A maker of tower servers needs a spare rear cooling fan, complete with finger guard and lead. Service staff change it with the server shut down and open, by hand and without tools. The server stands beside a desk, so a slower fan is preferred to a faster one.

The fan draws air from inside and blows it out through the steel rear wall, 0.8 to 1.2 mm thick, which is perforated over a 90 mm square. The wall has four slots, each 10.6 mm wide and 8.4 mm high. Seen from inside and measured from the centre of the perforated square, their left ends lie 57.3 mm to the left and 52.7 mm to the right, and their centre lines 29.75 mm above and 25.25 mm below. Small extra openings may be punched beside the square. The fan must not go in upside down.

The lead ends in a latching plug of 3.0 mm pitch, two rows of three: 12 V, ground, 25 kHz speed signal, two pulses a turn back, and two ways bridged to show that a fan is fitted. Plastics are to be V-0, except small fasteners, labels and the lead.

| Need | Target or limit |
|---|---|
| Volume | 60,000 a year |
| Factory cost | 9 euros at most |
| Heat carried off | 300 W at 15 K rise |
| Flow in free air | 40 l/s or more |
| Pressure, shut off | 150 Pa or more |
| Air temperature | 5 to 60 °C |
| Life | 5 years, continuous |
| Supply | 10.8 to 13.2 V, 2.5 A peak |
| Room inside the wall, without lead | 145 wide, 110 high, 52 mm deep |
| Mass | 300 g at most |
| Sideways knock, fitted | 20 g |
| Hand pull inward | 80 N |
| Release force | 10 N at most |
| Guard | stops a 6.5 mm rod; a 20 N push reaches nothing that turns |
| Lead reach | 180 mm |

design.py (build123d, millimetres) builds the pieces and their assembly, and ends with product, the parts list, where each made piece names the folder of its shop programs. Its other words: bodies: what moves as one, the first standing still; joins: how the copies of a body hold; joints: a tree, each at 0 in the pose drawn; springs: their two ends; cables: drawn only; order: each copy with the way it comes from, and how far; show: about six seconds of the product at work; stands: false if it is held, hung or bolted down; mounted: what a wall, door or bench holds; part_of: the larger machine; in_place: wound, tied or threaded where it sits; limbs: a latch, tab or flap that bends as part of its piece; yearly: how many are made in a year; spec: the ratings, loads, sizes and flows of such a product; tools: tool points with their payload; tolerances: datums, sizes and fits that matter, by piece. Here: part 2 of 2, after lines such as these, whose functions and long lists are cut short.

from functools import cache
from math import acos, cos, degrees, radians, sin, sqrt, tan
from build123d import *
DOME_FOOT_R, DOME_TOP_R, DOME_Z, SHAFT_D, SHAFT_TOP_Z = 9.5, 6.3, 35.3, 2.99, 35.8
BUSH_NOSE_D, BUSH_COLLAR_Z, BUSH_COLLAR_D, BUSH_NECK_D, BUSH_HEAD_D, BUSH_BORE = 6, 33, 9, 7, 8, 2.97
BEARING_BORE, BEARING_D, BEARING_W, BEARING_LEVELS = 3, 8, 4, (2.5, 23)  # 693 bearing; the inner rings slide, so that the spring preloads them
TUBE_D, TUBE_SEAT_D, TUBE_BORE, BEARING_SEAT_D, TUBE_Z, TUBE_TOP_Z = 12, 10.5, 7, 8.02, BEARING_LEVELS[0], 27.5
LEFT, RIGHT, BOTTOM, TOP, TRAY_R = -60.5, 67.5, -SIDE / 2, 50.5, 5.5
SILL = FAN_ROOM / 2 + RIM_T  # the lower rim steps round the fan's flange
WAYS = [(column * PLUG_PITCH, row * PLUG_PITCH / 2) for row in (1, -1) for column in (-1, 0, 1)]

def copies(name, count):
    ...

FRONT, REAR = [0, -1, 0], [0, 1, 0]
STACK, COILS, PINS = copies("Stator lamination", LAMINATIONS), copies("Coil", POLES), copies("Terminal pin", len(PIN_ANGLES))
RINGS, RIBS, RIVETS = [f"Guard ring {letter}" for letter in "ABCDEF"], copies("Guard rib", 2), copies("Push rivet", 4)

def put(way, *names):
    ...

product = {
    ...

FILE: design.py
    "order": [
        {"put": ["Bearing tube-1"]},
        put(FRONT, "Frame-1"),  # moulded round the tube
        {"group": "stack", "steps": [{"put": STACK[:1]}, *[put(FRONT, lamination) for lamination in STACK[1:]]]},  # in the die's last station
        {"group": "stator", "steps": [{"put": ["Rear insulator-1"]}, put(FRONT, "@stack"), put(FRONT, "Front insulator-1"),
                                      put(REAR, *PINS), {"put": COILS, "in_place": "wound"}, put(REAR, "Board-1")]},
        put(FRONT, "@stator"),  # with the four wires already soldered in
        put(REAR, "Bearing outer ring-1", "Bearing inner ring-1"),
        put(FRONT, "Bearing outer ring-2", "Bearing inner ring-2"),
        put(FRONT, "Preload spring-1"),
        {"group": "spindle", "steps": [{"put": ["Shaft bush-1"]}, put(REAR, "Shaft-1")]},  # the shaft fills the bore while the bush is staked
        {"group": "rotor", "steps": [{"put": ["Rotor cup-1"]}, put(FRONT, "Impeller-1"), put(REAR, "@spindle"), put(REAR, "Magnet-1")]},  # the impeller is moulded on
        put(FRONT, "@rotor"),  # balanced first, with putty that isn't drawn
        {"put": ["Clip-1"], "path": [[-4.5, 0, 0], [0, 10, 0]]},
        put(REAR, "Hub label-1"),
        {"group": "guard", "steps": [{"put": [ring + "-1" for ring in RINGS]}, put(FRONT, *RIBS)]},
        put(FRONT, "@guard"),
        put(FRONT, *RIVETS),
        put(REAR, "Bracket-1"),
        put(REAR, *copies("Fan screw", 4)),
        put(FRONT, "Label-1"),
        put(FRONT, "Plug-1", *copies("Contact", len(WAYS))),  # each contact is crimped to its wire and pushed in, and the wires hold the plug
    ],
    "show": [{"move": {"spin": 360}, "seconds": 2}, {"move": {"spin": 2880}, "seconds": 4, "steady": True}],
    "tolerances": {"Shaft": {"features": [{"at": [SHAFT_D / 2, 0, BUSH_COLLAR_Z], "size": "h5"}]},
                   "Shaft bush": {"features": [{"at": [0, 0, BUSH_COLLAR_Z], "d": BUSH_BORE, "size": "H6"}]},
                   "Bearing tube": {"features": [{"at": [BEARING_SEAT_D / 2, 0, z + BEARING_W / 2], "size": "H7"} for z in BEARING_LEVELS]}},
    "spec": {
        "size": [130, None, TOP + SILL], "grams": 250, "volts": 12, "watts": 12, "rpm": 5500, "celsius": [0, 70], "ambient": 70,
        "mates": [["Frame-1", "fan 92"], ["Bracket-1", "fan 92 seat"]],
        "loads": [{"on": "Frame-1", "newtons": 100, "way": FRONT}, {"on": "Guard rib-1", "newtons": 30, "way": REAR}],  # a hand's pull, a finger's push
        # The button stands out of the chassis wall while the fan is latched. Pressed flush, it lets the fan slide off its hooks
        "swap": {"pull": [1, 0, 0], "grip": "Frame-1", "release": "latch", "tools": False},
        "air": {"in": FRONT, "watts": 350, "rise": 15},
    },
}
